Visit to a machining company that runs eleven lathe cells and mends its own equipment. They want a six-axis robot arm to load castings and turned parts, because hand loading stops their night shift. They would take the first batch; we expect to sell 300 a year.

What they need:
- Carries 10 kg, gripper included, at 1000 mm from its first axis, measured to the wrist centre. The load's centre may lie 100 mm ahead of the tool face and 50 mm aside.
- At least 130°/s on the three main axes and 200°/s on the three wrist axes, two shifts a day.
- Serves machines on three sides: at least 300° of swing.
- Repeats within ±0.05 mm.
- Stands on the floor or hangs from their ceiling rails, which are approved for arms of up to 150 kg.
- Bolts with M12 anchors to their 420 mm square plinths; the cable connection may overhang at the rear.
- Grippers fit ISO 9409-1-40-4-M6.
- Coolant spray and cast-iron dust: IP65.
- Runs from our present 220 V cabinet, which holds the drives and the stop circuit.
- If control fails, the three main axes must be caught at full load and speed without damage to the structure.
- Positions must survive a weekend without mains.

Their two fitters do all repairs. They want to change any drive or wrist cable in one shift, with the arm still on its plinth. They have had arms that went back to the maker for a broken wrist cable, and won't buy another.

They will pay about €14,000 for the arm without the cabinet, so it must leave our works for about €9,000. We are a machine-building shop: no single piece may need a tool dearer than €8,000, and we have nobody to spare for fits that are shimmed or scraped by hand.

## Design

**What 10 kg does to each joint**

The load weighs 98 N. With the arm stretched level, its centre lies 840 mm from the shoulder axis to the wrist, plus 110 mm to the tool face, plus 100 mm: 1050 mm and 103 N m. I estimate 39 kg of arm beyond the shoulder, centred 0.4 m out, which adds 153 N m. The shoulder must hold 256 N m. The same sum gives about 100 N m at the elbow.

At the wrist the load's centre is 216 mm from axes 4 and 5 at worst, so each needs 21 N m. Axis 6 sees 98 N × 50 mm = 5 N m. On a floor or ceiling the waist carries no weight, only inertia.

**Where the thousand millimetres go**

The shoulder stands 160 mm ahead of the waist and 460 mm up. The upper arm is 411 mm. The forearm runs 405 mm along an axis 143 mm above the elbow, a slant of 429.5 mm.

A forked upper arm would carry the load in its own plane, but needs a second bearing and two bores in line at each end. A single arm on one side hangs on the reducers' own main bearings. Its middle lies 128 mm off the load's plane, so some 305 N of load, elbow and forearm twist it with 39 N m. I make it a closed box, 45 mm deep with 6 mm walls, whose only large openings are three hand holes.

**Motors at the joints or behind the elbow**

Wrist motors behind the elbow would drive through nested shafts and bevel gears. That makes a slim wrist, but bevel gears want shimming, which we can't staff, and a repair means stripping the forearm. I put motor 6 in the wrist body instead. It weighs 0.65 kg and costs the shoulder about 5 N m. The price is a square tail on the wrist, and cables that must cross axis 5.

**Six drives from the catalogue**

Axes 1 to 3 get cycloidal reducers, which take shocks and bring angular contact bearings with them. Axes 4 to 6 get strain wave units for their low weight.

- Shoulder: 1.5 kW, 4.77 N m × 121 = 577 N m before losses. The reducer's 412 N m is the limit; rated 410 against 256.
- Elbow: 750 W at 121 to 1, rated 230 against about 100.
- Waist: 750 W, 230 rated and 690 N m peak. An estimated 30 kg m² at full stretch reaches speed in about 0.11 s.
- Roll 34, bend 28 and flange 16 N m, against 21, 21 and 5.

The bearings' tilting moments and the outer sizes are still to be confirmed with the suppliers.

**A waist with a hole through it**

Twelve motor cables must rise through the waist. A motor on the axis would block them, so it stands 90.75 mm aside and drives a hollow reducer through 25 and 96 teeth of module 1.5: 32.54 × 96 / 25 = 125 to 1. A fixed tube with a 44 mm bore keeps the cables out of the grease. Each gear's teeth are thinned by 0.06 mm. The 0.12 mm of play, at 72 mm radius and divided by 32.54, becomes 0.05 mm at full reach, before the reducer's own share.

**Two belts near the wrist**

Motor 4 hangs 55 mm below its axis, so that the wrist's cables can run through the middle of the reducer. Motor 5 sits 130 mm behind axis 5. Both use the same belt section at 1 to 1, with slotted motor plates for tension.

**Iron behind the elbow, aluminium beyond it**

A kilogram in the middle of the upper arm costs the shoulder 2 N m; at the wrist it costs 8. Pedestal, turret and upper arm are therefore iron, for stiffness at a low price: grey for the pedestal, ductile for the other two, which take stop blows on cast lugs. Elbow, forearm and wrist are A356.

At 300 a year a die for these housings would break the €8,000 limit, and milling them from solid would break the cost. Sand castings need only patterns. They ask for 1° of draft and 3 mm of stock on machined faces. Flat covers are laser cut, round pieces turned, and the one awkward plastic piece is printed.

**Catching a runaway arm**

At full load and speed I estimate 100 J at the waist, 64 J at the shoulder and 17 J at the elbow. One urethane pad, 20 mm thick, serves all six places. At the waist it squeezes by about two thirds, with an estimated peak of 23 kN. The pads stand 1° past the waist's limits and 2° past those of shoulder and elbow. Roll has a stop too, steel on steel, because an overrun there would wind up the cables. Every motor has a brake.

**Keeping coolant out**

Covers sit on 1 mm NBR, the motors and reducers of axes 1 to 3 on O-rings, and the wrist's metal joints on liquid gasket. Shaft seals close the outputs. At the waist an 8 mm upstand runs inside the turret's skirt with 1 mm of gap, and two 8 mm drains empty the well behind it.

**Cables a fitter can change**

The trunk runs free for 930 mm, round the pedestal and up the waist tube, so 165° of swing twists it by 177° a metre. It passes shoulder and elbow in outside conduits. The wrist's cables part at two couplings in the elbow box, so a broken one is replaced from there on. At axis 5 flat leads wind round a spool like a clock's spring. Two lithium cells, each behind its own fuse and diode, keep the encoders' turn counts, also while one cell is changed.

**Order of building and mending**

The waist reducer goes into the turret and the turret onto the pedestal. Then follow the shoulder drive, the upper arm, an elbow built on the bench, the harness, forearm and wrist. Pilots centre the links, and relieved pins clock them on every axis but the fifth, which is set by its zero notches; nothing is shimmed. Motor 1 comes out under the hood, motors 2 and 3 at the barrels' ends, 4 at the elbow's rear, 5 under a side cover and 6 through the nose.

**Check against the brief**

- 10 kg with the offsets: the rated torque suffices at every axis, but the bearings' moments are unconfirmed, so to be tested.
- Reach: 160 + 411 + 429.5 = 1000.5 mm, met. An upper arm of 410 mm would miss it by half a millimetre.
- Main axes: the 130°/s asked needs at most 2710 of the motors' rated 3000 rpm, met; they are set for 148°/s. Two shifts a day: life to be tested.
- Wrist axes: set for 222°/s. Roll needs 2960 rpm. Bend and flange need 3330 rpm for the 200°/s asked, above the motors' rated 3000: to be tested. The load takes 21 / 100 = 0.21 of motor 5's 0.64 N m and 5 / 100 = 0.05 of motor 6's 0.32, before losses; the supplier must confirm the torque left at 3700 rpm, which the 222°/s need.
- Swing: 330° against the 300° asked, met.
- ±0.05 mm: to be tested; the waist gears use half of that band, and the reducer's lost motion must be added from its supplier's data.
- Mass: design figure 130 kg, while my link estimates add to 142. That is too close to 150 for an estimate, so not shown: the masses must be summed from the model before release, and the first arm weighed.
- Plinth: the foot is 370 mm square on 420, with eight 14 mm holes for M12, and only the connector box overhangs, at the rear: met.
- Tool face: four M6 on a 40 mm circle, a 50 mm spigot and a 6 mm pin hole, met.
- 220 V: the six motors are wound for it, but their 3.5 kW at the shafts come close to the cabinet's 4 kVA; the draw with losses must be worked out.
- IP65: to be tested, above all on a ceiling, since the waist's two drains work only when the arm stands: for hanging, the turret needs drains of its own. The far side of axis 5 has only its bearing's own seals and needs a lip seal. Neither is in the model yet.
- Runaway: to be tested. The waist's stop post reaches about 213 MPa. Mild steel yields at 215 in bar this thick, which leaves hardly any margin, so the post is of quenched and tempered 42CrMo4, which yields at 550 MPa or more in this size. The cast lugs of all three axes must still be worked out. A pad is renewed after a hit.
- Weekend without mains: one cell can give 2400 mAh / 72 h = 33 mA, and the encoders' counters take microamps, met; cell life to be tested.
- Repairs on the plinth: all six motors, reducers 2 to 6 and the wrist's cables are reached there, in a time still to be tested. The waist reducer's nine carrier screws are fitted from below, through the foot, but the 156 mm opening behind the connector plate leads to them too: the farthest lies 256 + 59 = 315 mm in, with 98 - 8 = 90 mm between its head and the base plate. Whether a wrench turns all nine there, and turret and arm come off and go back within the shift, is to be tested.
- €9,000, and €8,000 a tool: not costed; quotes are needed first, also for the turret's pattern and core boxes. Sand castings, catalogue drives, one common stop pad and fits without shims serve it.

Trade-offs I accept: on a wall the waist would have to carry the arm, an estimated 345 N m against 230, so there it may swing only 35° either side of hanging. Axes 5 and 6 have no hard stops and rely on the controller. At axis 5 that stays open: an overrun would strain motor 6's leads, so a stop must be added.

The lift needs a third sling round the elbow, since on its two eyes alone the arm rolls forward. A self-adhesive plate on the hood beside each eye shows all three slings and the arm's pose. The first arm must prove the slings' lengths in a trial lift before the design's release.

design.py (build123d, millimetres) builds the pieces and their assembly, and ends with product, the parts list, where each made piece names the folder of its shop programs. Its other words: bodies: what moves as one, the first standing still; joins: how the copies of a body hold; joints: a tree, each at 0 in the pose drawn; stops: copies that meet at the end of a range; couples: gears, screws, belts and cables; cables: drawn only; order: each copy with the way it comes from, and how far; show: about six seconds of the product at work; stands: false if it is held, hung or bolted down; mounted: what a wall, door or bench holds; yearly: how many are made in a year; spec: the ratings, loads, sizes and flows of such a product; drives: what moves each axis; tools: tool points with their payload. Part 1 of 5:

FILE: design.py
"""It faces -x; the near side is -y, the far side +y."""

import math
from functools import cache
from typing import NamedTuple

from build123d import *


# ---- Axes
SHOULDER_AHEAD, SHOULDER_HIGH = 160, 460  # axis 2 from axis 1 and from the floor
ARM_LENGTH = 411  # axis 2 to axis 3
ELBOW_RISE = 143  # axis 3 to axis 4
FOREARM_LENGTH = 405  # axis 3 to the wrist centre, along axis 4
WRIST_LENGTH = 110  # wrist centre to the tool face
LEAN, BEND = 30, 40
WAIST_RANGE, SHOULDER_RANGE, ELBOW_RANGE = (-165, 165), (-135, 70), (-85, 85)  # from straight ahead, the upright arm, and the forearm square to it
ROLL_RANGE = (-150, 150)

# ---- Shop practice
DRAFT, STOCK, BLEND = 1, 3, 4  # on castings
LEAD_IN = 0.5  # chamfer of bores and spigots
PLAY = 0.04  # off the diameter of a made spigot
ALLOY_TIGHT, TIGHT, PUSH = 0.03, 0.02, 0.01  # interference in aluminium, and in steel or iron; play of a bearing's ring that is pushed home
GRIND = 0.15  # a side, on ground seats
GASKET, SQUEEZED = 1, 0.8  # NBR sheet, free and fitted
SHEET, COVER_PLATE, PLATE = 1.9, 4.76, 6.35  # stock thicknesses
WIDE_MILL, SLIM_MILL = 15.875, 3.175  # end mills of 5/8 and 1/8 inch

# ---- Pedestal
FOOT, FOOT_T, FOOT_CORNER, FOOT_EDGE = 370, 18, 40, 4
ANCHOR_D, ANCHOR_FAR, ANCHOR_NEAR = 14, 160, 120  # for M12
FOOT_PIN_D, FOOT_PIN_DEEP, FOOT_PIN_AT = 10, 12, 150  # two dowels in the bed put the robot back on its place
PEDESTAL_R, PEDESTAL_TOP, PEDESTAL_WALL = 160, 230, 8
BOX_W, BOX_REAR, BOX_TOP, BOX_CORNER = 200, 256, 214, 6
PEDESTAL_PARTING = FOOT_T - FOOT_EDGE
LIP_R, LIP_H, LIP_GAP = 152, 8, 1  # the rim's upstand runs inside the turret's skirt as a labyrinth
DRAIN_D, DRAIN_ANGLES = 8, (55, 125)  # of the well round reducer 1
FLOOR_LOW, FLOOR_TOP, SEAT_R, SEAT_LOW = 116, 126, 82, 108  # the floor that carries reducer 1
HATCH_D, HATCH_RECESS_D, HATCH_DEEP, HATCH_PCD, HATCH_LIP = 220, 252, 9, 236, 22  # opening in the foot
PORT, PORT_WALL, PANEL_SIZE, PANEL_PITCH = 156, 16, 188, 85  # opening in the box and its plate
PANEL, PANEL_PAD, PANEL_PAD_SIZE = 4, 8, 153  # the plate's rim, and the pad that keeps its threads blind
PANEL_HIGH = (PEDESTAL_PARTING + BOX_TOP) / 2
SOCKET_UP, SOCKET_ASIDE = -20, 38  # the hoods are 58 wide over their levers
SOCKET_W, SOCKET_T, SOCKET_DEEP = 43, 5, 20  # the flange; the insert ends so far behind it
BOARD_AT, BOARD_SIZE, BOARD_HOLES, BOARD_T, BOARD_LIFT = (52, 38), (44, 72), (36, 64), 1.6, 5
BOARD_PLUGS, BOARD_PLUG_PITCH, BOARD_PLUG_H = ((8, -16), (-8, -16), (-8, 18)), 2.5, 7  # JST XH
CELLS_AT, CELL_D, CELL_L = (48.5, -40), 14.5, 50.5  # IEC 14505
CLAMP_T, CLAMP_W, CLAMP_SPAN, CLAMP_HIGH, CLAMP_FOOT, CLAMP_BEND = 1.21, 50, 30, 16.5, 11, 1.5
CLAMP_TAB_W, CLAMP_TAB_LOW, CLAMP_SCREW = 14, 7, (22.5, 0)
PANEL_EARTH, PEDESTAL_EARTH = (-30, -64), (52, -30)
WAIST_LOOP_R, CLIP_ANGLE, CLIP_POST_LOW = 120, 40, 82  # the harness lies in a free loop under the floor

# ---- Waist drive
WAIST_SEAT, WAIST_MOTOR_SEAT = 182, 250
MODULE, GEAR_TEETH, PINION_TEETH, BACKLASH = 1.5, 96, 25, 0.06
GEAR_SEAT, GEAR_FACE, GEAR_PILOT_D, GEAR_PILOT, GEAR_BORE, GEAR_PCD = 212, 16, 104, 2, 54, 92  # its screws lie outside its bearing, which is pressed on first
PINION_FACE, PINION_HUB_D, PINION_L, PINION_GAP = 18, 33, 35, 6
WAIST_MOTOR_X = MODULE * (GEAR_TEETH + PINION_TEETH) / 2
GEAR_BEARING, GEAR_BEARING_LOW = (60, 78, 10), 230
TUBE_SEAL, TUBE_SEAL_LOW = (50, 72, 8), 243
TUBE_D, TUBE_BORE, TUBE_SPIGOT, TUBE_FLANGE_D, TUBE_FLANGE_T, TUBE_PCD, TUBE_TOP = 50, 44, 53, 76, 6, 64, 257

# ---- Turret
DECK_R, DECK_LOW, DECK_RIM, DECK_TOP = 157, 231.5, 265, 276  # the deck falls toward its rim
HOOD_W, HOOD_FOOT_R, HOOD_REAR_R, HOOD_EAVES = 160, 150, 188, 294
NECK_FOOT_R, NECK_TOP_R, NECK_TOP = 126, 180, 385
HOOD_HIGH, HOOD_SLOPE = 444, 20  # the cover's seat, over axis 1
HOOD_COVER_T, HOOD_COVER_PARTING, HOOD_COVER_FRONT = 9, 4, -52
BARREL_R, BARREL_NEAR, BARREL_FAR = 90, -98, 104
LOBE_X, LOBE_Z, LOBE_R, LOBE_FLANK = 43, -95, 45, 47  # the cable lobe, from axis 2
CAP_RIM_R, CAP_SIDE, CAP_LENGTH, CAP_FACE_R = 88, 48, 89, 65
POST_X, POST_W, POST_OUT, POST_TOP = -8, 26, 124, 358
EYE_SEAT_D = 30  # spot face for an eye bolt DIN 580 M10, whose collar is 25 across
LIFTING_PLATE, LIFTING_PLATE_AT = (60, 40, 1), (46, 382)  # on the hood's sides, behind the eyes: its size, and its middle in x and z
PAD_X, PAD_Z, PAD_W, PAD_H, PAD_T = 78, 328, 66, 48, 3
LUG_W, LUG_OUT, LUG_LOW, LUG_TOP = 24, 181, 219, 254
PAD_HOLES = (50, 30)
TURRET_WALL, TUB_FLOOR, GEAR_ROOF, HOOD_RIM = 7, 246, 230, 13
BOSS_R, TUBE_BOSS_R, TUBE_BOSS_TOP = 113, 45, 256
BRACKET_R, BRACKET_ANGLE, BRACKET_SEAT, BRACKET_W, BRACKET_HIGH, BRACKET_BEND = 46, -70, 260, 16, 22, 2  # for the harness
BRACKET_PITCH = 18
TIE_HIGH, TIE_W, TIE_T, TIE_NOTCH = 14, 4.8, 1.3, 2
PINION_ROOM_D, PINION_BOSS_D, PINION_BOSS_LOW = 48, 64, 196
HOOD_PORT, HOOD_SCREW_OUT = (-34, 166, 124), 71  # opening under the cover: front, rear, width
TURRET_GLAND, GLAND_PAD_D, GLAND_PAD_T = (-52, 320), 44, 3  # on the far side
SHOULDER_SEAT, SHOULDER_MOTOR_SEAT = 67, 16
CAP_WALL, CAP_LEDGE, CAP_NOTCH, CAP_SCREW_R, CAP_SCREW_ANGLES = 5, 9, 13, 81, (58, 180, 238)

# ---- Upper arm
ARM_INNER, ARM_OUTER = 106, 150
ARM_HUB_R, ARM_HEAD_R, ARM_FLANK_R = 90, 73, 1700
ARM_WALL, HUB_FACE, HUB_BOSS, HUB_BACK = 6, 107, 103, 119
ARM_SEAT, ARM_PORT_D, ARM_COVER_D, ARM_COVER_PCD = 151, 116, 140, 128  # a hand hole behind each hub
ARM_EARTH = 32  # from axis 2
MID_PORT_D, MID_COVER_D, ARM_CLIP, ARM_CLIP_SEAT = 70, 94, 26, 117  # a third hand hole, over the harness's clip

# ---- Hard stops of axes 1 to 3: a cast lug meets a urethane pad just past each of the controller's limits.
# With 10 kg at full reach and speed they take 100, 64 and 17 J; 100 J squeeze a pad by two thirds, with about 23 kN.
BUFFER_L, BUFFER_W, BUFFER_T, BUFFER_PLATE, BUFFER_PITCH = 36, 20, 20, 2, 18
WAIST_OVERTRAVEL, OVERTRAVEL = 1, 2
STOP_R, STOP_TAIL = 171, (196, 8)  # from axis 1: the pads on the stop block's post, and the post's rear corner
STOP_X, STOP_SEAT, STOP_FOOT, STOP_FOOT_T, STOP_CORNER, STOP_PLAY = 162, 200, 64, 17, 8.5, 0.1  # its foot is keyed in a pocket of the box's roof
STOP_SCREWS, STOP_SCREWS_X, STOP_BOSS_D, STOP_BOSS_LOW = (20, 44), 42, 20, 177
DOG_T, STOP_LUG_T, STOP_LUG_END, STOP_LUG_ROOT, ELBOW_LUG_TOP = 22, 26, 103.5, 25, 88  # the arm's dogs, and the lugs on turret and elbow that they meet

# ---- Hard stop of axis 4: a steel shoe under two of the reducer's screws runs in a groove of the hub's skirt, which ends just past each limit.
ROLL_STOP_W, ROLL_STOP_PLAY, ROLL_STOP_GROOVE = 8, 1, 6  # the shoe's width; the groove's play and depth

# ---- Zero marks: with the arm upright, the forearm level and the wrist straight, a gauge pin lies in both notches of a joint
MARK_D, MARK_L = 6, 6
MARK_R = {"waist": 157.5, "shoulder": 89.5, "elbow": 73, "roll": 62, "bend": 51.5, "flange": 28.5, "plate": 36.5}  # axis 6 takes a stepped gauge
WAIST_MARK_ANGLE, BEND_MARK_ANGLE = 72, 20

# ---- Grease ports: each cycloidal reducer is filled at its motor's end and vents at its output, both from outside
GREASE_BORE, GREASE_RIB, GREASE_SUNK, GREASE_THREAD = 6, 18, 2, 12
WAIST_INLET_Z, WAIST_INLET_SLOPE, WAIST_OUTLET_Z = 255, 18, 117
SHOULDER_INLET_AT, ELBOW_INLET_AT, ARM_OUTLET_Y = (67, 31), (90, 37), 113.5  # angle from the top, and y

# ---- Elbow, from axis 3
ELBOW_R, ELBOW_NEAR = 74, -92
ELBOW_CAP_R, ELBOW_CAP_SIDE, ELBOW_CAP_LENGTH, ELBOW_CAP_FACE_R = 72, 18, 30, 64
CASE_W, CASE_H, CASE_REAR, CASE_TOP_EDGE, CASE_LOW_EDGE = 124, 122, 82, 11, 5
RING_R, RING_FRONT, RING_REAR, CONE_END = 61, -140, -123, -100
WEB_FRONT, WEB_REAR, WEB_TOP_W, WEB_LOW_W = -84, 78, 95, 44
TOP_PADS, TOP_PAD_L, TOP_PAD_W, TOP_PAD_H = (-60, 54), 20, 62, 12
REAR_COVER_T, REAR_BOSS_R, REAR_BOSS_T = 9, 50, 21
ELBOW_WALL, CASE_FRONT_WALL = 6, -108
ELBOW_SEAT, ELBOW_MOTOR_SEAT = 70, 25
ELBOW_CAP_WALL, ELBOW_CAP_LEDGE, ELBOW_CAP_NOTCH, ELBOW_CAP_SCREW_R = 4.5, 6, 10, 66
REAR_SCREWS, ELBOW_GLAND = (104, 98), (-28, 165)
TOP_PAD_HOLES = 44

# ---- Roll drive
ROLL_SEAT, ROLL_MOTOR_SEAT, ROLL_BELT_X, ROLL_CENTRES, ROLL_TEETH = -122, -44, -65, 55, 30
ROLL_SEAL, ROLL_RECESS_D = (100, 112, 5), 102
ROLL_LUG_Y, ROLL_LUG_Z, ROLL_LUG_W = 40, (110, 128), 12
HUB_D, HUB_PLAY, HUB_T, HUB_PILOT, HUB_SKIRT, HUB_SKIRT_BORE, HUB_RING, COLLAR_PCD = 116, 0.15, 8, 3, 7, 78, 84, 106
LINER_D, LINER_BORE, LINER_TAIL, LINER_NOSE, LINER_FLANGE_D, LINER_FLANGE_T, LINER_PLAY = 19, 16, 87, 62, 32, 2, 0.1
LINER_TIE, LINER_WINDOW, LINER_WINDOW_FLOOR, LINER_BUNDLE = 55, WIDE_MILL / 2, 2, 5.5  # a tie in a window of its nose holds the cables to the forearm
LINER_PIN_D, LINER_PIN_L, LINER_PIN_R = 3, 8, 13
COUPLING_L, COUPLING_X, COUPLING_Z, COUPLING_EAR = 70, 40, 170, 3  # where the wrist's cables part, so that the belt can be changed
COUPLING_SCREW_Z, COUPLING_PITCH, COUPLING_LUG_T = 189, 14, 6

# ---- Belts and pulleys: HTD 5M
BELT_PITCH, BELT_W, BELT_BACK, BELT_LAND, BELT_TOOTH_R, BELT_TOOTH_H = 5, 9, 1.17, 0.57, 1.49, 2.06
GROOVE_R, GROOVE_DEEP = 1.6, 2.2
PULLEY_FACE, PULLEY_LIP, PULLEY_RIM, PULLEY_HUB, PULLEY_HUB_D = 10.5, 1.5, 3, 7, 27
ROLL_PULLEY_HUB_D, ROLL_PULLEY_BORE, ROLL_PULLEY_WEB, ROLL_PULLEY_PILOT = 41, 35, 6, 3
BELT_TAKE_UP = 2.5

# ---- Forearm, from the wrist centre
CHEEK_R, FOREARM_H, FOREARM_W, FOREARM_REAR = 51, 86, 110, 188
FORK_GAP, FORK_THROAT = 75, 86
NECK_R, COLLAR_FRONT, COLLAR_REAR = 41, 250, 264
COVER_INSET, COVER_BASE, COVER_RIB, COVER_DISC = 2, 12, 24, 30  # heights over the cover's seat; the cored inside must clear motor 5 and its belt
RIB_W, RIB_END, DISC_R = 56, 160, 38
COVER_WALL, COVER_SCREWS = 4, ((-43, 0), (84, 34), (84, -34), (175, 34), (175, -34))
BEND_SEAT, CHEEK_SEAT, CHEEK_BORE, CHEEK_POCKET_D, FOREARM_WALL = 48, 45, 56, 72, 7  # in the near cheek and the far one
BAY_FRONT, BAY_REAR, BAY_H, LEDGE_T, NECK_BORE = 85, FOREARM_REAR - FOREARM_WALL, FOREARM_H - 2 * FOREARM_WALL, 11, 66  # room for motor 5
BEND_MOTOR_SEAT, BEND_BELT_Y, BEND_CENTRES, BEND_TEETH = -43, -68, 130, 22
BEND_PLATE_HOLES, BEND_WINDOW, PLUG_WINDOW = (77, 45), (67, 64), 33
CHEEK_CLIP, CHEEK_CLIP_X = 11, 66  # for the cables of motor 6
FOREARM_EARTH, EARTH_SPOT = (91.5, -22), 26
WRIST_BEARING, TRUNNION_BORE, TRUNNION_SHOULDER, TRUNNION_T = (50, 65, 7), 42, 54.5, 5
FLOAT = 0.5  # end room of the bearings that only carry across their axis

# ---- Input of axis 5: a shaft on two sealed ball bearings takes the belt's pull and carries the wave generator
SHAFT_BEARING, SHAFT_COLLAR_D, SHAFT_KEY_L, SHAFT_WASHER = (10, 19, 5), 13, 8, (12, 1.6)  # a thick washer, DIN 7349, bridges the pulley's bore
BEND_CAP_FLANGE, BEND_CAP_D, BEND_CAP_T, BEND_CAP_NOSE_D, BEND_CAP_SEAT, BEND_CAP_LIP = 4, 58, 8, 23, 11, 1.5
SHAFT_THREAD = 3.5  # the end screw's thread begins so far in, which gives it length to stretch
BEND_PULLEY_HUB, BEND_PULLEY_GAP = 1.25, 0.75  # the cap's nose lies inside the pulley
BEND_PULLEY_BOSS_D = 12  # it bears on the bearing's inner ring, and the keyway runs out through it

# ---- Cables of motor 6: they lie flat, and wind up and unwind about a spool on the wrist like a clock's spring
SPOOL_FOOT_D, SPOOL_D, SPOOL_HUB_D, SPOOL_WALL, SPOOL_SLOT, SPOOL_PLAY = 48, 41, 32, 2, 9, 0.4
SPOOL_TIE, SPOOL_BUNDLE, SPOOL_TONGUE, SPOOL_NECK, SPOOL_END = 28, 4, 6, 29, 57  # along the spool from the motor's side
COIL_R, COIL_TURNS, COIL_Y = 30, 2.25, (58.5, 67, 72.5)  # the room allows 1.8 to 2.8 turns, and axis 5 takes 1.9 to 2.6

# ---- Wrist, from the wrist centre along axis 6
WRIST_R, WRIST_W, NOSE_END = 48, 72, 58
TAIL_H, TAIL_W, TAIL_END = 80, 62, -49
WRIST_PLATE_END = 70
WRIST_ROOM, WRIST_SPOT, WRIST_PORT_D = (50, -21.5, 26.5), -25.5, 61  # width, near and far wall
WRIST_EARTH, WRIST_EARTH_SEAT, WRIST_LUG = 25.5, 10, (8, 12)  # the earth screw sits on a lug under the port, where a short tap reaches it: the lug's width and depth
WRIST_PILOT_D, FLANGE_MOTOR_SEAT, WRIST_PLATE_HOLES = 66, 55, 58
FLANGE_D, FLANGE_PILOT, FLANGE_WEB = 56, 2, 6
TOOL_SPIGOT_D, TOOL_SPIGOT, TOOL_RECESS_D, TOOL_PCD, TOOL_PIN_D = 50, 6, 25, 40, 6  # ISO 9409-1-40-4-M6


# ---- Bought drives
class Motor(NamedTuple):
    name: str
    square: float
    length: float  # with brake and encoder
    flange: float
    pilot: float
    pilot_l: float
    pcd: float
    screw: int
    shaft: float
    shaft_l: float
    key: float
    key_l: float
    sockets: float  # behind the flange's face
    grams: int


class Cycloid(NamedTuple):
    name: str
    od: float
    flange: float
    spigot: float
    back: float  # from the flange's seat, like nose and out
    nose: float
    out: float
    hub: float
    bore: float
    case_pcd: float
    case_n: int
    case_screw: int
    out_pcd: float
    out_screw: int
    dowel: float
    grams: int


class Wave(NamedTuple):
    name: str
    od: float
    flange: float
    body: float
    back: float
    nose: float
    out: float
    hub: float
    case_pcd: float
    case_n: int
    out_pcd: float
    out_n: int
    grams: int


class Stop(NamedTuple):
    """Of axis 2 or 3; angles run about the axis from the top toward the rear."""

    arm: float  # where the arm points at the joint's zero
    limits: tuple
    dog: float  # the dogs' faces, to either side of the arm
    inner: float  # the pad's place on the radius, its size along it, and its size along the axis
    radial: float
    axial: float


class Inlet(NamedTuple):
    """A heavy-duty connector's bulkhead housing."""

    size: str
    length: float
    cut: tuple
    holes: tuple
    pins: tuple


class Coupling(NamedTuple):
    y: float
    wide: float
    high: float


MOTOR_1500 = Motor("AC servo motor 1.5 kW, 220 V, 4.77 N m, IP65, 24 V brake of 7.8 N m, 23-bit absolute encoder", 100, 185, 10, 95, 5, 115, 8, 19, 45, 6, 25, 104, 5600)
MOTOR_750 = Motor("AC servo motor 750 W, 220 V, 2.39 N m, IP65, 24 V brake of 2.45 N m, 23-bit absolute encoder", 80, 140, 7, 70, 5, 90, 6, 19, 35, 6, 20, 78, 2900)
MOTOR_200 = Motor("AC servo motor 200 W, 220 V, 0.64 N m, IP65, 24 V brake of 1.27 N m, 23-bit absolute encoder", 60, 98, 7, 50, 3, 70, 5, 14, 30, 5, 16, 78, 1200)
MOTOR_100 = Motor("AC servo motor 100 W, 220 V, 0.32 N m, IP65, 24 V brake of 0.32 N m, 23-bit absolute encoder", 40, 96, 5, 30, 2.5, 46, 4, 8, 25, 3, 10, 55, 650)
CYCLOID_50 = Cycloid("cycloidal reducer, hollow, size 50, 32.54 to 1, 490 N m, angular contact main bearings", 222, 22, 182, 18, 42, 50, 150, 69, 204, 8, 10, 118, 10, 8, 14600)
CYCLOID_42 = Cycloid("cycloidal reducer, size 42, 121 to 1, 412 N m, angular contact main bearings", 159, 20, 136, 22, 34, 40, 118, 35, 148, 16, 6, 93, 10, 8, 6300)
CYCLOID_25 = Cycloid("cycloidal reducer, size 25, 121 to 1, 245 N m, angular contact main bearings", 133, 18, 113, 22, 31, 37, 94, 31, 123, 16, 5, 72, 8, 6, 3800)
WAVE_ROLL = Wave("strain wave reducer, hollow unit 20 with spigot and pin hole, 80 to 1, 34 N m, bore 21", 95, 8, 74, 25.5, 15, 19, 62, 84, 12, 46, 8, 1334)
WAVE_BEND = Wave("strain wave reducer, flat unit 20, 100 to 1, 28 N m, crossed roller bearing", 70, 6, 56, 11, 10, 19, 45, 64, 12, 34, 8, 500)
WAVE_FLANGE = Wave("strain wave reducer, flat unit 17, 100 to 1, 16 N m, crossed roller bearing", 68, 7, 52, 4, 21, 24, 40, 61, 8, 17, 6, 460)
SHOULDER_STOP, ELBOW_STOP = Stop(0, SHOULDER_RANGE, 36, 93, BUFFER_L, BUFFER_W), Stop(180, ELBOW_RANGE, 45, 77, BUFFER_W, BUFFER_L)
INLETS = [Inlet("16B", 115, (82, 35), (103, 32), (10, 4)), Inlet("10B", 93, (65, 35), (83, 32), (7, 6))]  # power and encoders differ, so that their cables can't be swapped
COUPLINGS = [Coupling(-19, 30, 22), Coupling(19, 24, 16)]  # power, encoders
CENTRE_GEAR_FLANGE = 11  # of reducer 1
DOWEL_L, DOWEL_OUT = 20, 6  # in the carriers
DIAMOND_LAND, DIAMOND_PLAY, DIAMOND_ANGLE = 0.25, 0.03, 60  # a dowel beside a pilot has a relieved head: its lands as a share of its diameter, their play, and the angle of its flanks
HUB_PIN_D, HUB_PIN_L, FLANGE_PIN_R = 4, 10, 16  # pressed into roll hub and tool flange; their heads enter the outputs of axes 4 and 6
ROLL_SHAFT_D, ROLL_BORE, ROLL_INPUT_D, ROLL_INPUT_END, ROLL_INPUT_PCD = 26, 21, 34, -31.5, 27.5
FLEX_CUP, FLEX_CAM, FLEX_HUB_D, FLEX_HOLE = 14.5, (-3, 6), 16, 7  # in the flange reducer: the cup's floor, the generator's cam and hub, the hole for its screw
BEND_SPIGOT_D, BEND_HOLE = 54, 15  # of the bend reducer: behind its flange, and through its output
THIN_SEAL = (3.5, 4)  # height and width of the seals on the outputs of axes 5 and 6
WAVE_RACE, WAVE_RACE_UP, ROLL_CAM = (4, 2.5), 1.5, (48, -8, -2)  # the output's crossed rollers: over its diameter, wide, and above its foot; the roll generator's diameter and ends
RUNNING_GAP = 0.45  # between the parts of a unit
CORD, CORD_GROOVE, CORD_DEEP = 2, 2.7, 1.5  # O-rings
KEYWAY = {3: (1.8, 1.4), 5: (3, 2.3), 6: (3.5, 2.8)}  # DIN 6885: depth in the shaft, in the hub
PLUG_SIZE, PLUG_NOSE, PLUG_PITCH, SOCKET_HIGH = (18, 14, 11), (12, 9, 5), 16, 4
GLAND_D, GLAND_PITCH, GLAND_THREAD, GLAND_L, GLAND_BORE, GLAND_INSERT = 32, 1.5, 5, 26, 27, 10  # M32 x 1.5
GREASE_D, GREASE_PITCH, GREASE_L = 10, 1, 8  # DIN 906 M10 x 1
HARNESS_CLIP, CLIP_T, CLIP_W, CLIP_SPOT = 38, 2.5, 15, 20

# ---- Harness
CORES = {"Waist": 7, "Shoulder": 8.5, "Elbow": 7, "Roll": 5.5, "Bend": 5.5, "Flange": 5.5}  # power cables, with the brake's pair
ENCODER_CABLE, EARTH_LEAD, CONDUIT, LANE = 4.5, 2.6, 34.5, 7  # conduit NW 29, bore 28.4
BRAID, FLAT_BRAID, LINER_LANE = 4, 2, 3.6  # beyond the couplings single cores of 1.3 run loose in braid: round, or flat and 8 wide
EARTH_LANE = (-LANE, -LANE)
LANES = {  # across the trunk: the power cable's place, and the encoder cable's
    "Waist": ((3.5, 13.5), (-3.5, 12)),
    "Shoulder": ((0, -14), (-12.5, -3)),
    "Elbow": ((0, 0), (LANE, 0)),
    "Roll": ((-LANE, LANE), (0, LANE)),
    "Bend": ((LANE, LANE), (0, -LANE)),
    "Flange": ((LANE, -LANE), (-LANE, 0)),
}

# ---- Screws: pitch, tap drill, clearance hole, counterbore; head diameter, height and key
METRIC = {3: (0.5, 2.5, 3.4, 6.5), 4: (0.7, 3.3, 4.5, 8), 5: (0.8, 4.2, 5.5, 10), 6: (1, 5, 6.6, 11), 8: (1.25, 6.8, 9, 15), 10: (1.5, 8.5, 11, 18)}
HEADS = {"ISO4762": {3: (5.5, 3, 2.5), 4: (7, 4, 3), 5: (8.5, 5, 4), 6: (10, 6, 5), 8: (13, 8, 6), 10: (16, 10, 8)}, "ISO7380": {4: (7.6, 2.2, 2.5), 5: (9.5, 2.75, 3)}}
DRILL_POINT = 140


def sin(angle):
    return math.sin(math.radians(angle))


def cos(angle):
    return math.cos(math.radians(angle))


def tan(angle):
    return math.tan(math.radians(angle))


X, Y, Z = Vector(1, 0, 0), Vector(0, 1, 0), Vector(0, 0, 1)
UP = (Align.CENTER, Align.CENTER, Align.MIN)
DOWN = (Align.CENTER, Align.CENTER, Align.MAX)


def frame(origin, way, across=None):
    """A place whose z points along way."""
    return Plane(origin, x_dir=across or (Z if abs(Vector(way).X) > 0.99 else X), z_dir=way).location


def near(y):
    """The plane at y that faces the near side; its sketches are drawn in x and z."""
    return Plane.XZ.offset(-y)


# Each link's own frame
SHOULDER = Pos(-SHOULDER_AHEAD, 0, SHOULDER_HIGH)
ARM = SHOULDER * Rot(0, LEAN, 0)
ELBOW = Pos((ARM * Pos(0, 0, ARM_LENGTH)).position)
FOREARM = ELBOW * Pos(-FOREARM_LENGTH, 0, ELBOW_RISE)
WRIST = FOREARM * Rot(0, -90 - BEND, 0)
HOOD = Pos(0, 0, HOOD_HIGH) * Rot(0, HOOD_SLOPE, 0)


def outline(points, plane=Plane.XZ, radius=0):
    """A polygon as a sketch; for a round piece the points are (r, z)."""
    with BuildSketch(plane) as sketch:
        with BuildLine():
            Polyline(*points, close=True)
        make_face()
        if radius:
            fillet(sketch.vertices(), radius)
    return sketch.sketch


def rod(place, d, start, end, end_d=None, mode=Mode.ADD):
    """A cylinder or cone along the z of a place."""
    with Locations(place * Pos(0, 0, start) * Rot(180 * (end < start), 0, 0)):
        if end_d in (None, d):
            Cylinder(d / 2, abs(end - start), align=UP, mode=mode)
        else:
            Cone(d / 2, end_d / 2, abs(end - start), align=UP, mode=mode)


def block(xs, ys, zs, mode=Mode.ADD):
    with Locations((min(xs), min(ys), min(zs))):
        Box(*(abs(b - a) for a, b in (xs, ys, zs)), align=Align.MIN, mode=mode)


def drawn(length):
    """What the draft takes off a side over a length."""
    return abs(length) * tan(DRAFT)


def ring(pcd, count, start=0, z=0, way=Z):
    """Places on a bolt circle."""
    return [frame((pcd / 2 * cos(start + 360 * k / count), pcd / 2 * sin(start + 360 * k / count), z), way) for k in range(count)]


def corners(long, wide, z=0, at=(0, 0), way=Z):
    return [frame((at[0] + u * long / 2, at[1] + v * wide / 2, z), way) for u, v in ((1, 1), (-1, 1), (-1, -1), (1, -1))]


def spots(places):
    """Places as points of a sketch."""
    return [(p.position.X, p.position.Y) for p in places]


class Bolts(NamedTuple):
    """A set of screws. Each place lies where the thread begins, with z toward the head, which bears at grip."""

    size: int
    length: float
    grip: float
    places: list
    norm: str = "ISO4762"

    def moved(self, place):
        return self._replace(places=[place * p for p in self.places])

    def seen_from(self, place):
        return self.moved(place.inverse())

    @property
    def heads(self):
        return [p * Pos(0, 0, self.grip) for p in self.places]

    @property
    def tap_depth(self):
        return math.ceil(self.length - self.grip + 1.5 * METRIC[self.size][0] + 0.2)

    @property
    def drill_depth(self):
        return self.tap_depth + math.ceil(2.5 * METRIC[self.size][0])


@cache
def turned(*points):
    with BuildPart() as solid:
        revolve(outline(points), Axis.Z)
    return solid.part


def cut(places, *points):
    """A round recess of that (r, z) section at each place."""
    with Locations(*places):
        add(turned(*points), mode=Mode.SUBTRACT)


def drill(places, d, depth, above=0, point=False):
    cut(places, (0, above), (d / 2, above), (d / 2, -depth), (0, -depth - point * d / 2 / tan(DRILL_POINT / 2)))


def bore(place, d, depth, above=0, lead=LEAD_IN):
    """A seat with its lead-in, down from a place."""
    mouth = [(d / 2 + lead, above)] * bool(above) + [(d / 2 + lead, 0)]
    cut([place], (0, above), *mouth, (d / 2, -lead), (d / 2, -depth), (0, -depth))


def tapped(bolts, through=0):
    if through:
        return drill(bolts.places, bolts.size, through)
    r, core = bolts.size / 2, METRIC[bolts.size][1] / 2
    cut(bolts.places, (0, 0), (r, 0), (r, -bolts.tap_depth), (core, -bolts.tap_depth), (core, -bolts.drill_depth), (0, -bolts.drill_depth - core / tan(DRILL_POINT / 2)))


def clearance(bolts, sink=0):
    """Through holes for the screws; sink: how far the counterbores reach above the heads' seats."""
    drill(bolts.heads, METRIC[bolts.size][2], bolts.grip + 0.01)
    if sink:
        drill(bolts.heads, METRIC[bolts.size][3], 0, sink)


def threaded(bolts):
    """Plain threads in a bought part."""
    drill(bolts.places, bolts.size, bolts.length - bolts.grip + 1.5)


def ring_groove(place, d):
    """An O-ring's groove round a spigot of diameter d."""
    cut([place], (d / 2 - CORD_DEEP, -CORD_GROOVE / 2), (d / 2 + 1, -CORD_GROOVE / 2), (d / 2 + 1, CORD_GROOVE / 2), (d / 2 - CORD_DEEP, CORD_GROOVE / 2))


def face_groove(place, bore_d):
    """An O-ring's groove in a face."""
    inner, outer = ((bore_d + CORD + side * CORD_GROOVE) / 2 for side in (-1, 1))
    cut([place], (inner, 0), (outer, 0), (outer, -CORD_DEEP), (inner, -CORD_DEEP))


def reamed(place, d, depth, above=0):
    """A blind hole for a pin."""
    drill([place], d, depth, above)
    drill([place], round(d - 0.2, 1), depth + 1, point=True)


def keyway(shaft, key, start, end):
    """A hub's keyway on +x."""
    block((0, shaft / 2 + KEYWAY[key][1]), (-key / 2, key / 2), (start, end), Mode.SUBTRACT)


def zero_mark(place, length=MARK_L):
    drill([place], MARK_D, length)


class Port(NamedTuple):
    """A grease port: a plug's thread at the place, and a drilled way in from it."""

    place: Location
    depth: float
    bore: float = GREASE_BORE


def grease_port(port):
    drill([port.place], GREASE_D, GREASE_THREAD, 3)
    drill([port.place], GREASE_D - GREASE_PITCH, GREASE_THREAD + 3 * GREASE_PITCH)
    drill([port.place], port.bore, port.depth)


def at(place, *point):
    return (place * Pos(*point)).position


# ---- Where the units and covers sit, each in the frame of the link that holds it. A unit's z points to its output.
WAIST_UNIT = frame((0, 0, WAIST_SEAT), -Z)
WAIST_MOTOR = frame((WAIST_MOTOR_X, 0, WAIST_MOTOR_SEAT), -Z, -X)
WAIST_GEAR = Pos(0, 0, GEAR_SEAT)
WAIST_TUBE = Pos(0, 0, SEAT_LOW)
HATCH = frame((0, 0, HATCH_DEEP), -Z)
PORT_FACE = frame((BOX_REAR, 0, PANEL_HIGH), X)
PANEL_BACK = PORT_FACE * Pos(0, 0, SQUEEZED)
PANEL_INSIDE = frame((0, 0, -PANEL_PAD), -Z)  # on the connector plate
STOP_BLOCK = Pos(STOP_X, 0, STOP_SEAT)
BRACKET = Rot(0, 0, BRACKET_ANGLE) * Pos(BRACKET_R, 0, BRACKET_SEAT)
SHOULDER_UNIT = SHOULDER * frame((0, SHOULDER_SEAT, 0), Y)
SHOULDER_MOTOR = SHOULDER * frame((0, SHOULDER_MOTOR_SEAT, 0), Y)
CAP_FACE = SHOULDER * near(BARREL_NEAR).location
TURRET_GLAND_AT = frame((TURRET_GLAND[0], HOOD_W / 2 + GLAND_PAD_T, TURRET_GLAND[1]), Y)
ARM_HUBS = [(CYCLOID_42, frame((0, HUB_FACE, 0), Y) * Rot(0, 0, -120)), (CYCLOID_25, frame((0, HUB_FACE, ARM_LENGTH), Y, -X))]
ARM_PORTS = [frame((0, ARM_SEAT, z), Y) for z in (0, ARM_LENGTH)]
MID_PORT = frame((0, ARM_SEAT, ARM_LENGTH / 2), Y)
ELBOW_UNIT = frame((0, ELBOW_SEAT, 0), Y)
ELBOW_MOTOR = frame((0, ELBOW_MOTOR_SEAT, 0), Y)
ELBOW_CAP_FACE = near(ELBOW_NEAR).location
REAR_FACE = frame((CASE_REAR, 0, ELBOW_RISE), X, Y)
ELBOW_GLAND_AT = frame((ELBOW_GLAND[0], CASE_W / 2 + GLAND_PAD_T, ELBOW_GLAND[1]), Y)
ROLL_UNIT = frame((ROLL_SEAT, 0, ELBOW_RISE), -X)
ROLL_MOTOR = frame((ROLL_MOTOR_SEAT, 0, ELBOW_RISE - ROLL_CENTRES), -X)
ROLL_HUB = ROLL_UNIT * Pos(0, 0, WAVE_ROLL.out)
ROLL_PULLEY = ROLL_UNIT * frame((0, 0, ROLL_INPUT_END), -Z)
COLLAR = (FOREARM.inverse() * ELBOW) * ROLL_HUB * Pos(0, 0, HUB_T)  # the hub's face, in the forearm
BEND_UNIT = frame((0, -BEND_SEAT, 0), Y)
BEND_CAP = BEND_UNIT * frame((0, 0, -WAVE_BEND.flange), -Z)
BEND_MOTOR = frame((BEND_CENTRES, BEND_MOTOR_SEAT, 0), -Y)
TRUNNION = frame((0, CHEEK_SEAT, 0), -Y)
COVER_FACES = [frame((0, side * FOREARM_W / 2, 0), side * Y) for side in (-1, 1)]
FLANGE_UNIT = Pos(0, 0, WRIST_PLATE_END)
FLANGE_MOTOR = frame((0, 0, FLANGE_MOTOR_SEAT), Z, Y)
SPOOL = frame((0, MOTOR_100.square / 2, FLANGE_MOTOR_SEAT - MOTOR_100.sockets), Y, Z)  # on the motor's sockets, with its slot toward the nose
TOOL_FLANGE = FLANGE_UNIT * Pos(0, 0, WAVE_FLANGE.out)
ON_GASKET = Pos(0, 0, SQUEEZED)


# ---- Screw sets, in the frame of the unit or cover that they hold
def motor_bolts(motor):
    return Bolts(motor.screw, {4: 12, 5: 12, 6: 20, 8: 25}[motor.screw], motor.flange, ring(motor.pcd, 4, 45, way=-Z))


def case_bolts(unit):
    start = 180 / unit.case_n if unit is CYCLOID_50 else 0
    return Bolts(unit.case_screw, {5: 30, 6: 35, 10: 40}[unit.case_screw], unit.flange, ring(unit.case_pcd, unit.case_n, start))


def carrier_bolts(unit):
    """Three groups of three, between the crankshafts, from the output face."""
    grip = WAIST_SEAT - unit.out - SEAT_LOW if unit is CYCLOID_50 else HUB_BACK - HUB_FACE
    return Bolts(unit.out_screw, {8: 25, 10: 30}[unit.out_screw] + 10 * (unit is CYCLOID_50), grip, [p for step in (-22, 0, 22) for p in ring(unit.out_pcd, 3, 90 + step)])


def dowel_place(unit):
    return Rot(0, 0, 30) * Pos(unit.out_pcd / 2, 0)


def crank_places(unit):
    return ring((unit.bore + unit.out_pcd) / 2, 3, 150)


def gear_end_bolt(motor):
    """In the end of a motor's shaft."""
    return Bolts(*{19: (6, 25, 14), 8: (3, 10, 3.5)}[motor.shaft], [Pos(0, 0, motor.shaft_l)])


def wave_case_bolts(unit):
    if unit is WAVE_BEND:  # from behind, through the bearing cap
        return Bolts(3, 20, unit.flange + BEND_CAP_FLANGE, ring(unit.case_pcd, unit.case_n, way=-Z))
    return Bolts(3, {7: 12, 8: 16}[unit.flange], unit.flange, ring(unit.case_pcd, unit.case_n))


def wave_out_bolts(unit, length, grip):
    return Bolts(4, length, grip, ring(unit.out_pcd, unit.out_n))


def buffer_bolts(*seats):
    return Bolts(4, 8, BUFFER_PLATE, [seat * Pos(side * BUFFER_PITCH / 2, 0) for seat in seats for side in (-1, 1)], "ISO7380")


def earth_bolt(place):
    return Bolts(4, 6, 1, [place])


def clip_offset(d):
    """From a P-clip's screw to its eye."""
    return d / 2 + CLIP_T + 7


# ---- Hard stops of axes 2 and 3, about the axis; side is -1 or 1 for the two ends of the range
def dog_outline(stop, side):
    """On the arm's inner face; its striking face lies on a radius."""
    face = Rot(0, stop.arm + side * stop.dog, 0)
    points = [at(face, x, 0, stop.inner + z) for x, z in ((0, 0), (0, stop.radial), (-side * DOG_T, stop.radial), (-side * DOG_T, 0))]
    return outline([(p.X, p.Z) for p in points], near(ARM_INNER), 2)


def dog_height(stop):
    return ARM_INNER - STOP_LUG_END + stop.axial + 0.5


def strike(stop, side):
    """Where a dog's face meets its pad: z lies along the radius."""
    return Rot(0, stop.arm + stop.limits[side > 0] + side * (stop.dog + OVERTRAVEL), 0)


def lug_face(stop, side, behind=0):
    """Root and tip of the face that carries a pad, or of one further behind."""
    points = [at(strike(stop, side), side * (BUFFER_T + behind), 0, z) for z in (stop.inner - 22, stop.inner + stop.radial + 3)]
    return [(p.X, p.Z) for p in points]


def buffer_seats(stop):
    """The pads lie on the lugs' draft, as do the dogs' faces."""
    tops = [(side, frame((side * BUFFER_T, STOP_LUG_END, stop.inner + stop.radial / 2), (-side * cos(DRAFT), sin(DRAFT), 0), Z)) for side in (-1, 1)]
    return [strike(stop, side) * top * Pos(0, -side * stop.axial / 2) * Rot(0, 0, 90 * (stop.axial == BUFFER_L)) for side, top in tops]


def stop_lug(points, origin):
    """Along the barrel, from its far end into the casting behind."""
    extrude(origin * outline(points, near(STOP_LUG_END), 3), STOP_LUG_END - STOP_LUG_ROOT, dir=-Y, taper=-DRAFT)


ARM_STOPS = [(SHOULDER_STOP, Pos()), (ELBOW_STOP, Pos(0, 0, ARM_LENGTH))]


# ---- The castings' outsides, with their machining stock
@cache
def pedestal_blank():
    top = PEDESTAL_TOP + LIP_H + STOCK
    with BuildPart() as blank:
        with BuildSketch(Plane.XY.offset(PEDESTAL_PARTING), mode=Mode.PRIVATE) as foot:
            RectangleRounded(FOOT, FOOT, FOOT_CORNER)
        extrude(foot.sketch, -PEDESTAL_PARTING - STOCK, taper=DRAFT)
        extrude(foot.sketch, FOOT_EDGE, taper=35)
        rod(Pos(), 2 * PEDESTAL_R, PEDESTAL_PARTING, top, 2 * (PEDESTAL_R - drawn(top - PEDESTAL_PARTING)))
        fillet([e for e in blank.edges().filter_by(GeomType.CIRCLE) if abs(e.radius - PEDESTAL_R) < 1 and abs(e.arc_center.Z - FOOT_T) < 0.1], 10)
        with BuildPart():  # connector box
            with BuildSketch(Plane.XY.offset(PEDESTAL_PARTING)):
                RectangleRounded(BOX_REAR + 2 + drawn(BOX_TOP - PEDESTAL_PARTING), BOX_W, BOX_CORNER, align=(Align.MIN, Align.CENTER))
            extrude(amount=BOX_TOP - PEDESTAL_PARTING, taper=DRAFT)
            fillet(faces().sort_by(Axis.Z)[-1].edges(), 2)
        fillet(edges(Select.NEW).filter_by(lambda e: e.center().Z > 2 * FOOT_T), BLEND)
    return blank.part


def teardrop(r, plane):
    """The shoulder's outline with its cable lobe, where the barrel has radius r."""
    lobe_r = LOBE_R + r - CAP_RIM_R
    with BuildSketch(plane) as sketch:
        Circle(r)
        with Locations((LOBE_X, LOBE_Z)):
            Circle(lobe_r)
            Rectangle(2 * lobe_r, -LOBE_Z, align=(Align.CENTER, Align.MIN))
            Rectangle(LOBE_R + 20, 2 * lobe_r, rotation=-LOBE_FLANK, align=(Align.MAX, Align.CENTER))
        fillet(sketch.vertices().sort_by(Axis.X).filter_by(lambda v: v.Y < -1)[0], 14 + CAP_RIM_R - r)
    return sketch.sketch


def hood_shape(inset, low):
    """Neck and hood: turned about axis 1, between two flat sides, under the slope."""
    top = SHOULDER_HIGH + BARREL_R
    front = [(0, low), (inset - NECK_FOOT_R, low), (inset - NECK_FOOT_R, DECK_RIM), (inset - NECK_TOP_R, NECK_TOP), (inset - NECK_TOP_R, top), (0, top)]
    rear = [(0, low), (HOOD_FOOT_R - inset, low), (HOOD_FOOT_R - inset, DECK_RIM + BLEND + 1 + inset / 2), (HOOD_REAR_R - inset, HOOD_EAVES + inset / 2), (HOOD_REAR_R - inset, top), (0, top)]
    with BuildPart() as shape:
        for half in (front, rear):
            revolve(outline(half).rotate(Axis.Z, -90), Axis.Z, 180)
        block((-HOOD_REAR_R - 1, HOOD_REAR_R + 1), (inset - HOOD_W / 2, HOOD_W / 2 - inset), (0, top), Mode.INTERSECT)
        sides = faces().filter_by(Axis.Y)
        fillet([e for side in sides for e in side.edges() if low + 0.1 < e.center().Z < top - 0.1], 8 if not inset else 3)
        split(bisect_by=Plane(HOOD).offset(-HOOD_RIM if inset else STOCK), keep=Keep.BOTTOM)
    return shape.part


@cache
def turret_blank():
    rim = [(DECK_R, DECK_LOW - STOCK), (DECK_R, DECK_RIM - 2), (DECK_R - 2, DECK_RIM)]
    post = POST_W / 2 + drawn(POST_OUT)
    with BuildPart() as blank:
        revolve(outline([(0, WAIST_SEAT - STOCK), (BOSS_R, WAIST_SEAT - STOCK), (BOSS_R, DECK_LOW - STOCK), *rim, (0, DECK_TOP)]), Axis.Z)
        rod(Pos(WAIST_MOTOR_X, 0), PINION_BOSS_D, PINION_BOSS_LOW, DECK_LOW)
        add(hood_shape(0, DECK_RIM - 10))
        fillet(edges(Select.NEW), BLEND)
        with BuildPart():  # shoulder barrel
            rod(SHOULDER * frame((0, 0, 0), Y), 2 * BARREL_R, 0, BARREL_FAR + STOCK, 2 * (BARREL_R - drawn(BARREL_FAR + STOCK)))
            extrude(teardrop(BARREL_R, near(0).shift_origin(SHOULDER.position)), STOCK - BARREL_NEAR, taper=DRAFT)
        fillet(edges(Select.NEW), BLEND)
        with BuildPart():  # lifting posts
            extrude(outline([(POST_X - post, DECK_LOW + 5), (POST_X + post, DECK_LOW + 5), (POST_X + post, POST_TOP + STOCK + 1), (POST_X - post, POST_TOP + STOCK + 1)]), POST_OUT, both=True, taper=DRAFT)
            ends = faces().sort_by(Axis.Y)
            fillet([e for end in (ends[0], ends[-1]) for e in end.edges() if abs((e % 0).Z) > 0.9], POST_W / 2 - 2)
        with BuildSketch(near(-HOOD_W / 2)):  # pad for a dress pack
            with Locations((PAD_X, PAD_Z)):
                RectangleRounded(PAD_W, PAD_H, 6)
        extrude(amount=PAD_T + 2, taper=5)
        rod(TURRET_GLAND_AT, GLAND_PAD_D + 1, -GLAND_PAD_T, 2, GLAND_PAD_D)
        extrude(outline([(-LUG_OUT, LUG_LOW), (-DECK_R + 12, LUG_LOW), (-DECK_R + 12, LUG_TOP), (-LUG_OUT, LUG_TOP)], radius=6), LUG_W / 2, both=True, taper=3)  # stop lug
        for side in (-1, 1):
            stop_lug(lug_face(SHOULDER_STOP, side) + lug_face(SHOULDER_STOP, side, STOP_LUG_T)[::-1], SHOULDER)
    return blank.part


@cache
def shoulder_cap_shape():
    with BuildPart() as blank:
        extrude(teardrop(CAP_RIM_R + drawn(STOCK), Plane.XY.offset(-STOCK)), CAP_SIDE + STOCK, taper=DRAFT)
        crown = CAP_LENGTH - CAP_SIDE
        extrude(faces().sort_by(Axis.Z)[-1], crown, taper=math.degrees(math.atan((CAP_RIM_R - drawn(CAP_SIDE) - CAP_FACE_R) / crown)))
        fillet(faces().sort_by(Axis.Z)[-1].edges(), 3)
    return blank.part


def arm_outline(inset, plane):
    """Two round ends and two hollow flanks that run into them."""
    hub, head, flank = ARM_HUB_R - inset, ARM_HEAD_R - inset, ARM_FLANK_R + inset
    up = ((hub + flank) ** 2 - (head + flank) ** 2 + ARM_LENGTH**2) / (2 * ARM_LENGTH)
    centre, top = Vector(math.sqrt((hub + flank) ** 2 - up**2), up), Vector(0, ARM_LENGTH)
    low, high = centre.normalized() * hub, top + (centre - top).normalized() * head
    with BuildSketch(plane) as sketch:
        with BuildLine():
            ThreePointArc((-low.X, low.Y), (0, -hub), low)
            RadiusArc(low, high, flank)
            ThreePointArc(high, (0, ARM_LENGTH + head), (-high.X, high.Y))
            RadiusArc((-high.X, high.Y), (-low.X, low.Y), flank)
        make_face()
    return sketch.sketch


@cache
def arm_blank():
    with BuildPart() as blank:
        extrude(arm_outline(0, near(ARM_INNER)), ARM_INNER - ARM_OUTER, taper=DRAFT)
        fillet(faces().sort_by(Axis.Y)[-1].edges(), 1.5)
        for (unit, hub), port in zip(ARM_HUBS, ARM_PORTS):
            rod(hub, unit.hub + 14, ARM_INNER - HUB_FACE, HUB_BOSS - HUB_FACE - 2, unit.hub + 13)
            rod(port, ARM_COVER_D + 1, ARM_OUTER - ARM_SEAT, STOCK, ARM_COVER_D)
        rod(MID_PORT, MID_COVER_D + 1, ARM_OUTER - ARM_SEAT, STOCK, MID_COVER_D)
        for stop, axis in ARM_STOPS:
            for side in (-1, 1):
                extrude(axis * dog_outline(stop, side), dog_height(stop), dir=-Y, taper=DRAFT)
    return blank.part


def case_outline(inset, plane):
    """The elbow box across axis 4, crowned from its parting."""
    w, h = CASE_W / 2 - inset, CASE_H / 2 - inset
    top, low = CASE_TOP_EDGE - inset / 2, max(CASE_LOW_EDGE - inset / 2, 1)
    half = [(w - low, drawn(w) - h), (w, low - h), (w, h - top), (w - top, h - drawn(w))]
    with BuildSketch(plane) as sketch:
        Polygon((0, -h), *half, (0, h), *[(-u, v) for u, v in half[::-1]], align=None)
        fillet(sketch.vertices().filter_by(lambda v: abs(v.X) > 1), 3 if not inset else 1)
    return sketch.sketch


def across_4(x):
    return Plane((x, 0, ELBOW_RISE), x_dir=Y, z_dir=X)


def web_shape(inset):
    """The wedge between the elbow's barrel and its box."""
    top = ELBOW_RISE - CASE_H / 2
    lean = (WEB_TOP_W - WEB_LOW_W) / 2 / top
    with BuildPart() as shape:
        extrude(outline([(WEB_FRONT + inset, top + 14), (2 - ELBOW_R + inset, 0), (ELBOW_R - 2 - inset, 0), (WEB_REAR - inset, top / 3), (WEB_REAR - inset, top + 14)]), WEB_TOP_W, both=True, taper=DRAFT)
        wide, slim = WEB_TOP_W / 2 + 16 * lean - inset, WEB_LOW_W / 2 - inset
        extrude(outline([(-slim, 0), (slim, 0), (wide, top + 16), (-wide, top + 16)], Plane.YZ), 100, both=True, mode=Mode.INTERSECT)
    return shape.part


@cache
def elbow_blank():
    axis_3, axis_4 = frame((0, 0, 0), Y), across_4(0).location
    with BuildPart() as blank:
        extrude(case_outline(0, across_4(RING_REAR)), CASE_REAR + STOCK - RING_REAR, dir=X)
        revolve(outline([(RING_REAR, ELBOW_RISE), (RING_REAR, ELBOW_RISE + RING_R - 1), (CONE_END, ELBOW_RISE + 90), (100, ELBOW_RISE + 90), (100, ELBOW_RISE)]), Axis((0, 0, ELBOW_RISE), X), mode=Mode.INTERSECT)
        rod(axis_4, 2 * RING_R - 1, RING_FRONT - STOCK, RING_REAR + 4)
        with BuildPart():  # barrel and web
            for end in (BARREL_FAR + STOCK, ELBOW_NEAR - STOCK):
                rod(axis_3, 2 * ELBOW_R, 0, end, 2 * (ELBOW_R - drawn(end)))
            add(web_shape(0))
            fillet(edges(Select.NEW), BLEND)
        fillet(edges(Select.NEW), BLEND)
        top = ELBOW_RISE + CASE_H / 2
        for x in TOP_PADS:  # pads for valves and dress packs
            extrude(outline([(x - TOP_PAD_L / 2, top - 4), (x + TOP_PAD_L / 2, top - 4), (x + TOP_PAD_L / 2 - 1, top + TOP_PAD_H + 2), (x - TOP_PAD_L / 2 + 1, top + TOP_PAD_H + 2)]), TOP_PAD_W / 2, both=True, taper=DRAFT)
        rod(ELBOW_GLAND_AT, GLAND_PAD_D + 1, -GLAND_PAD_T, 2, GLAND_PAD_D)
        root, (x, z) = lug_face(ELBOW_STOP, -1)
        half = [root, (x, z), (x - (ELBOW_LUG_TOP - z), ELBOW_LUG_TOP)]
        stop_lug(half + [(-u, v) for u, v in half[::-1]], Pos())
    return blank.part


@cache
def elbow_cap_shape():
    side = ELBOW_CAP_R - drawn(ELBOW_CAP_SIDE)
    with BuildPart() as blank:
        revolve(outline([(0, -STOCK), (ELBOW_CAP_R + drawn(STOCK), -STOCK), (side, ELBOW_CAP_SIDE), (ELBOW_CAP_FACE_R, ELBOW_CAP_LENGTH), (0, ELBOW_CAP_LENGTH)]), Axis.Z)
        fillet(faces().sort_by(Axis.Z)[-1].edges(), 2)
    return blank.part

@cache
def rear_cover_blank():
    with BuildPart() as blank:
        extrude(case_outline(0.5, Plane.XY.offset(-STOCK)), REAR_COVER_T + STOCK, taper=5)
        rod(Pos(), 2 * REAR_BOSS_R, REAR_COVER_T, REAR_BOSS_T, 2 * REAR_BOSS_R - 4)
        fillet(edges(Select.NEW) + faces().sort_by(Axis.Z)[-1].edges(), 3)
    return blank.part


def forearm_outline(inset, plane):
    """The forearm from the side: a round cheek that runs into a straight box."""
    with BuildSketch(plane) as sketch:
        Circle(CHEEK_R - inset)
        Rectangle(FOREARM_REAR - inset, FOREARM_H - 2 * inset, align=(Align.MIN, Align.CENTER))
        fillet(sketch.vertices().filter_by(lambda v: abs(v.Y) > 1).group_by(Axis.X)[0], 60 + inset)
        fillet(sketch.vertices().group_by(Axis.X)[-1], max(10 - inset, 3))
    return sketch.sketch


@cache
def forearm_blank():
    with BuildPart() as blank:
        extrude(forearm_outline(0, near(0)), FOREARM_W / 2 + STOCK, both=True, taper=DRAFT)
        front = COLLAR_FRONT - 2
        with BuildSketch():
            Polygon((FOREARM_REAR - 12, 0), (FOREARM_REAR - 12, NECK_R), (front - 1, NECK_R), (front, RING_R), (COLLAR_REAR + STOCK, RING_R), (COLLAR_REAR + STOCK, 0), align=None)
            fillet(vertices().filter_by(lambda v: abs(v.Y - NECK_R) < 0.1 and v.X > FOREARM_REAR), 2)
        revolve(axis=Axis.X)
        fillet(edges(Select.NEW), BLEND - 1)
    return blank.part


def side_cover_shape(wall):
    """A shallow tray with a rib over the belt and a disc over the pulley."""
    low = -STOCK - bool(wall)
    with BuildPart() as shape:
        extrude(forearm_outline(COVER_INSET + 1.5 * wall - 0.5, Plane.XY.offset(low)), COVER_BASE - wall - low, taper=6)
        if not wall:
            fillet(faces().sort_by(Axis.Z)[-1].edges(), 2)
        with BuildPart():
            with BuildSketch(Plane.XY.offset(COVER_BASE - wall - 1)):
                RectangleRounded(RIB_END - wall, RIB_W - 2 * wall, 14 - wall, align=(Align.MIN, Align.CENTER))
            extrude(amount=COVER_RIB - COVER_BASE + 1, taper=12)
            fillet(faces().sort_by(Axis.Z)[-1].edges(), 3)
        with BuildPart():
            rod(Pos(), 2 * (DISC_R - wall), COVER_BASE - wall - 1, COVER_DISC - wall, 2 * (DISC_R - wall - 4))
            fillet(faces().sort_by(Axis.Z)[-1].edges(), 3)
    return shape.part


@cache
def wrist_blank():
    with BuildPart() as blank:
        with BuildSketch(near(0)):
            Circle(WRIST_R)
            Rectangle(WRIST_W + 2 * drawn(WRIST_W / 2), NOSE_END + STOCK, align=(Align.CENTER, Align.MIN))
            fillet(vertices().filter_by(lambda v: 1 < v.Y < NOSE_END), 8)
        extrude(amount=WRIST_W / 2 + 2, both=True, taper=DRAFT)
        with BuildPart():  # tail over the motor's encoder
            extrude(outline([(-TAIL_H / 2, 0), (-TAIL_H / 2, TAIL_END), (TAIL_H / 2, TAIL_END), (TAIL_H / 2, 0)], radius=5), TAIL_W / 2, both=True, taper=DRAFT)
            ends = faces().sort_by(Axis.Y)
            fillet(ends[0].edges() + ends[-1].edges(), 3)
    return blank.part


HATCH_BOLTS = Bolts(5, 12, SQUEEZED + COVER_PLATE, ring(HATCH_PCD, 8, 22.5), "ISO7380")
PANEL_BOLTS = Bolts(5, 12, SQUEEZED + PANEL, [Pos(u * PANEL_PITCH, v * PANEL_PITCH) for u in (-1, 0, 1) for v in (-1, 0, 1) if u or v])
SOCKET_PLACES = [Pos(SOCKET_UP, side * SOCKET_ASIDE, PANEL) for side in (1, -1)]
SOCKET_BOLTS = Bolts(4, 10, SQUEEZED + SOCKET_T, [place * p for inlet, place in zip(INLETS, SOCKET_PLACES) for p in corners(*inlet.holes)])
BOARD = PANEL_INSIDE * Pos(*BOARD_AT, BOARD_LIFT)
BOARD_BOLTS = Bolts(3, 12, BOARD_LIFT + BOARD_T, corners(*BOARD_HOLES, at=BOARD_AT)).moved(PANEL_INSIDE)
CLAMP = PANEL_INSIDE * Pos(*CELLS_AT)
CLAMP_BOLTS = Bolts(4, 6, CLAMP_T, [Rot(0, 0, turn) * Pos(*CLAMP_SCREW) for turn in (0, 180)], "ISO7380")
PANEL_EARTH_BOLT = earth_bolt(PANEL_INSIDE * Pos(*PANEL_EARTH) * Rot(0, 0, -90))
PEDESTAL_EARTH_BOLT = earth_bolt(frame((*PEDESTAL_EARTH, SEAT_LOW), -Z, Y))
STOP_BOLTS = Bolts(8, 20, 8.5, corners(*STOP_SCREWS, at=(STOP_SCREWS_X, 0)))
WAIST_STRIKES = [STOP_BLOCK.inverse() * Rot(0, 0, side * (180 - WAIST_RANGE[1] - WAIST_OVERTRAVEL)) for side in (-1, 1)]  # where the turret's lug stands at either end
WAIST_BUFFERS = [turn * frame((STOP_R, -side * (LUG_W / 2 + BUFFER_T), LUG_TOP - BUFFER_L / 2), side * Y, Z) for side, turn in zip((-1, 1), WAIST_STRIKES)]
HARNESS_CLIP_BOLT = Bolts(6, 12, CLIP_T, [Rot(0, 0, CLIP_ANGLE) * frame((WAIST_LOOP_R - clip_offset(HARNESS_CLIP), 0, CLIP_POST_LOW), -Z, Y)])
TUBE_BOLTS = Bolts(5, 16, TUBE_FLANGE_T, ring(TUBE_PCD, 4, 45, way=-Z))
GEAR_BOLTS = Bolts(5, 16, 8, ring(GEAR_PCD, 6))
BRACKET_BOLTS = Bolts(5, 8, SHEET, [Pos(0, side * BRACKET_PITCH / 2) for side in (-1, 1)])
PAD_BOLTS = Bolts(5, 8, 0, corners(*PAD_HOLES, at=(PAD_X, PAD_Z))).moved(near(-HOOD_W / 2 - PAD_T).location)
EYE_BOLTS = Bolts(10, 17, 0, [Pos(POST_X, side * (POST_OUT - POST_W / 2), POST_TOP) for side in (-1, 1)])  # it is lifted at zero, by two eyes here and a third sling round the elbow's barrel
LIFTING_PLATES = [frame((LIFTING_PLATE_AT[0], side * HOOD_W / 2, LIFTING_PLATE_AT[1]), side * Y) for side in (-1, 1)]
HOOD_END = HOOD_REAR_R / cos(HOOD_SLOPE)
HOOD_BOLTS = Bolts(4, 12, SQUEEZED + 5, [Pos(HOOD_COVER_FRONT + 9, 0), Pos(HOOD_END - 14, 0), *[Pos(x, side * HOOD_SCREW_OUT) for x in (HOOD_COVER_FRONT + 9, 62, HOOD_PORT[1]) for side in (-1, 1)]])
LOBE_SCREW = Pos(LOBE_X, LOBE_Z) * Rot(0, 0, -40) * Pos(LOBE_R + CAP_SCREW_R - CAP_RIM_R, 0)
CAP_BOLTS = Bolts(5, 20, SQUEEZED + CAP_LEDGE, [*[Rot(0, 0, a) * Pos(CAP_SCREW_R, 0) for a in CAP_SCREW_ANGLES], LOBE_SCREW])
ARM_COVER_BOLTS = Bolts(4, 12, SQUEEZED + COVER_PLATE, ring(ARM_COVER_PCD, 6), "ISO7380")
ARM_EARTH_BOLT = earth_bolt(frame((0, HUB_BACK, -ARM_EARTH), Y, -X))
MID_COVER_BOLTS = ARM_COVER_BOLTS._replace(places=ring(MID_COVER_D - ARM_COVER_D + ARM_COVER_PCD, 4, 45))
ARM_CLIP_BOLT = Bolts(4, 8, CLIP_T, [frame((-clip_offset(ARM_CLIP), ARM_CLIP_SEAT, ARM_LENGTH / 2), Y, Z)])
ELBOW_CAP_BOLTS = Bolts(4, 16, SQUEEZED + ELBOW_CAP_LEDGE, [Rot(0, 0, a) * Pos(ELBOW_CAP_SCREW_R, 0) for a in range(0, 360, 90)])
WEB_SCREW = ELBOW_CAP_BOLTS.places[1]
REAR_BOLTS = Bolts(4, 12, SQUEEZED + 4.5, corners(*REAR_SCREWS))
TOP_PAD_BOLTS = Bolts(5, 8, 0, [Pos(x, side * TOP_PAD_HOLES / 2, ELBOW_RISE + CASE_H / 2 + TOP_PAD_H) for x in TOP_PADS for side in (-1, 1)])
ROLL_PLATE_BOLTS = Bolts(5, 16, PLATE, [frame((ROLL_MOTOR_SEAT - PLATE, side * ROLL_LUG_Y, z), X) for z in ROLL_LUG_Z for side in (-1, 1)])
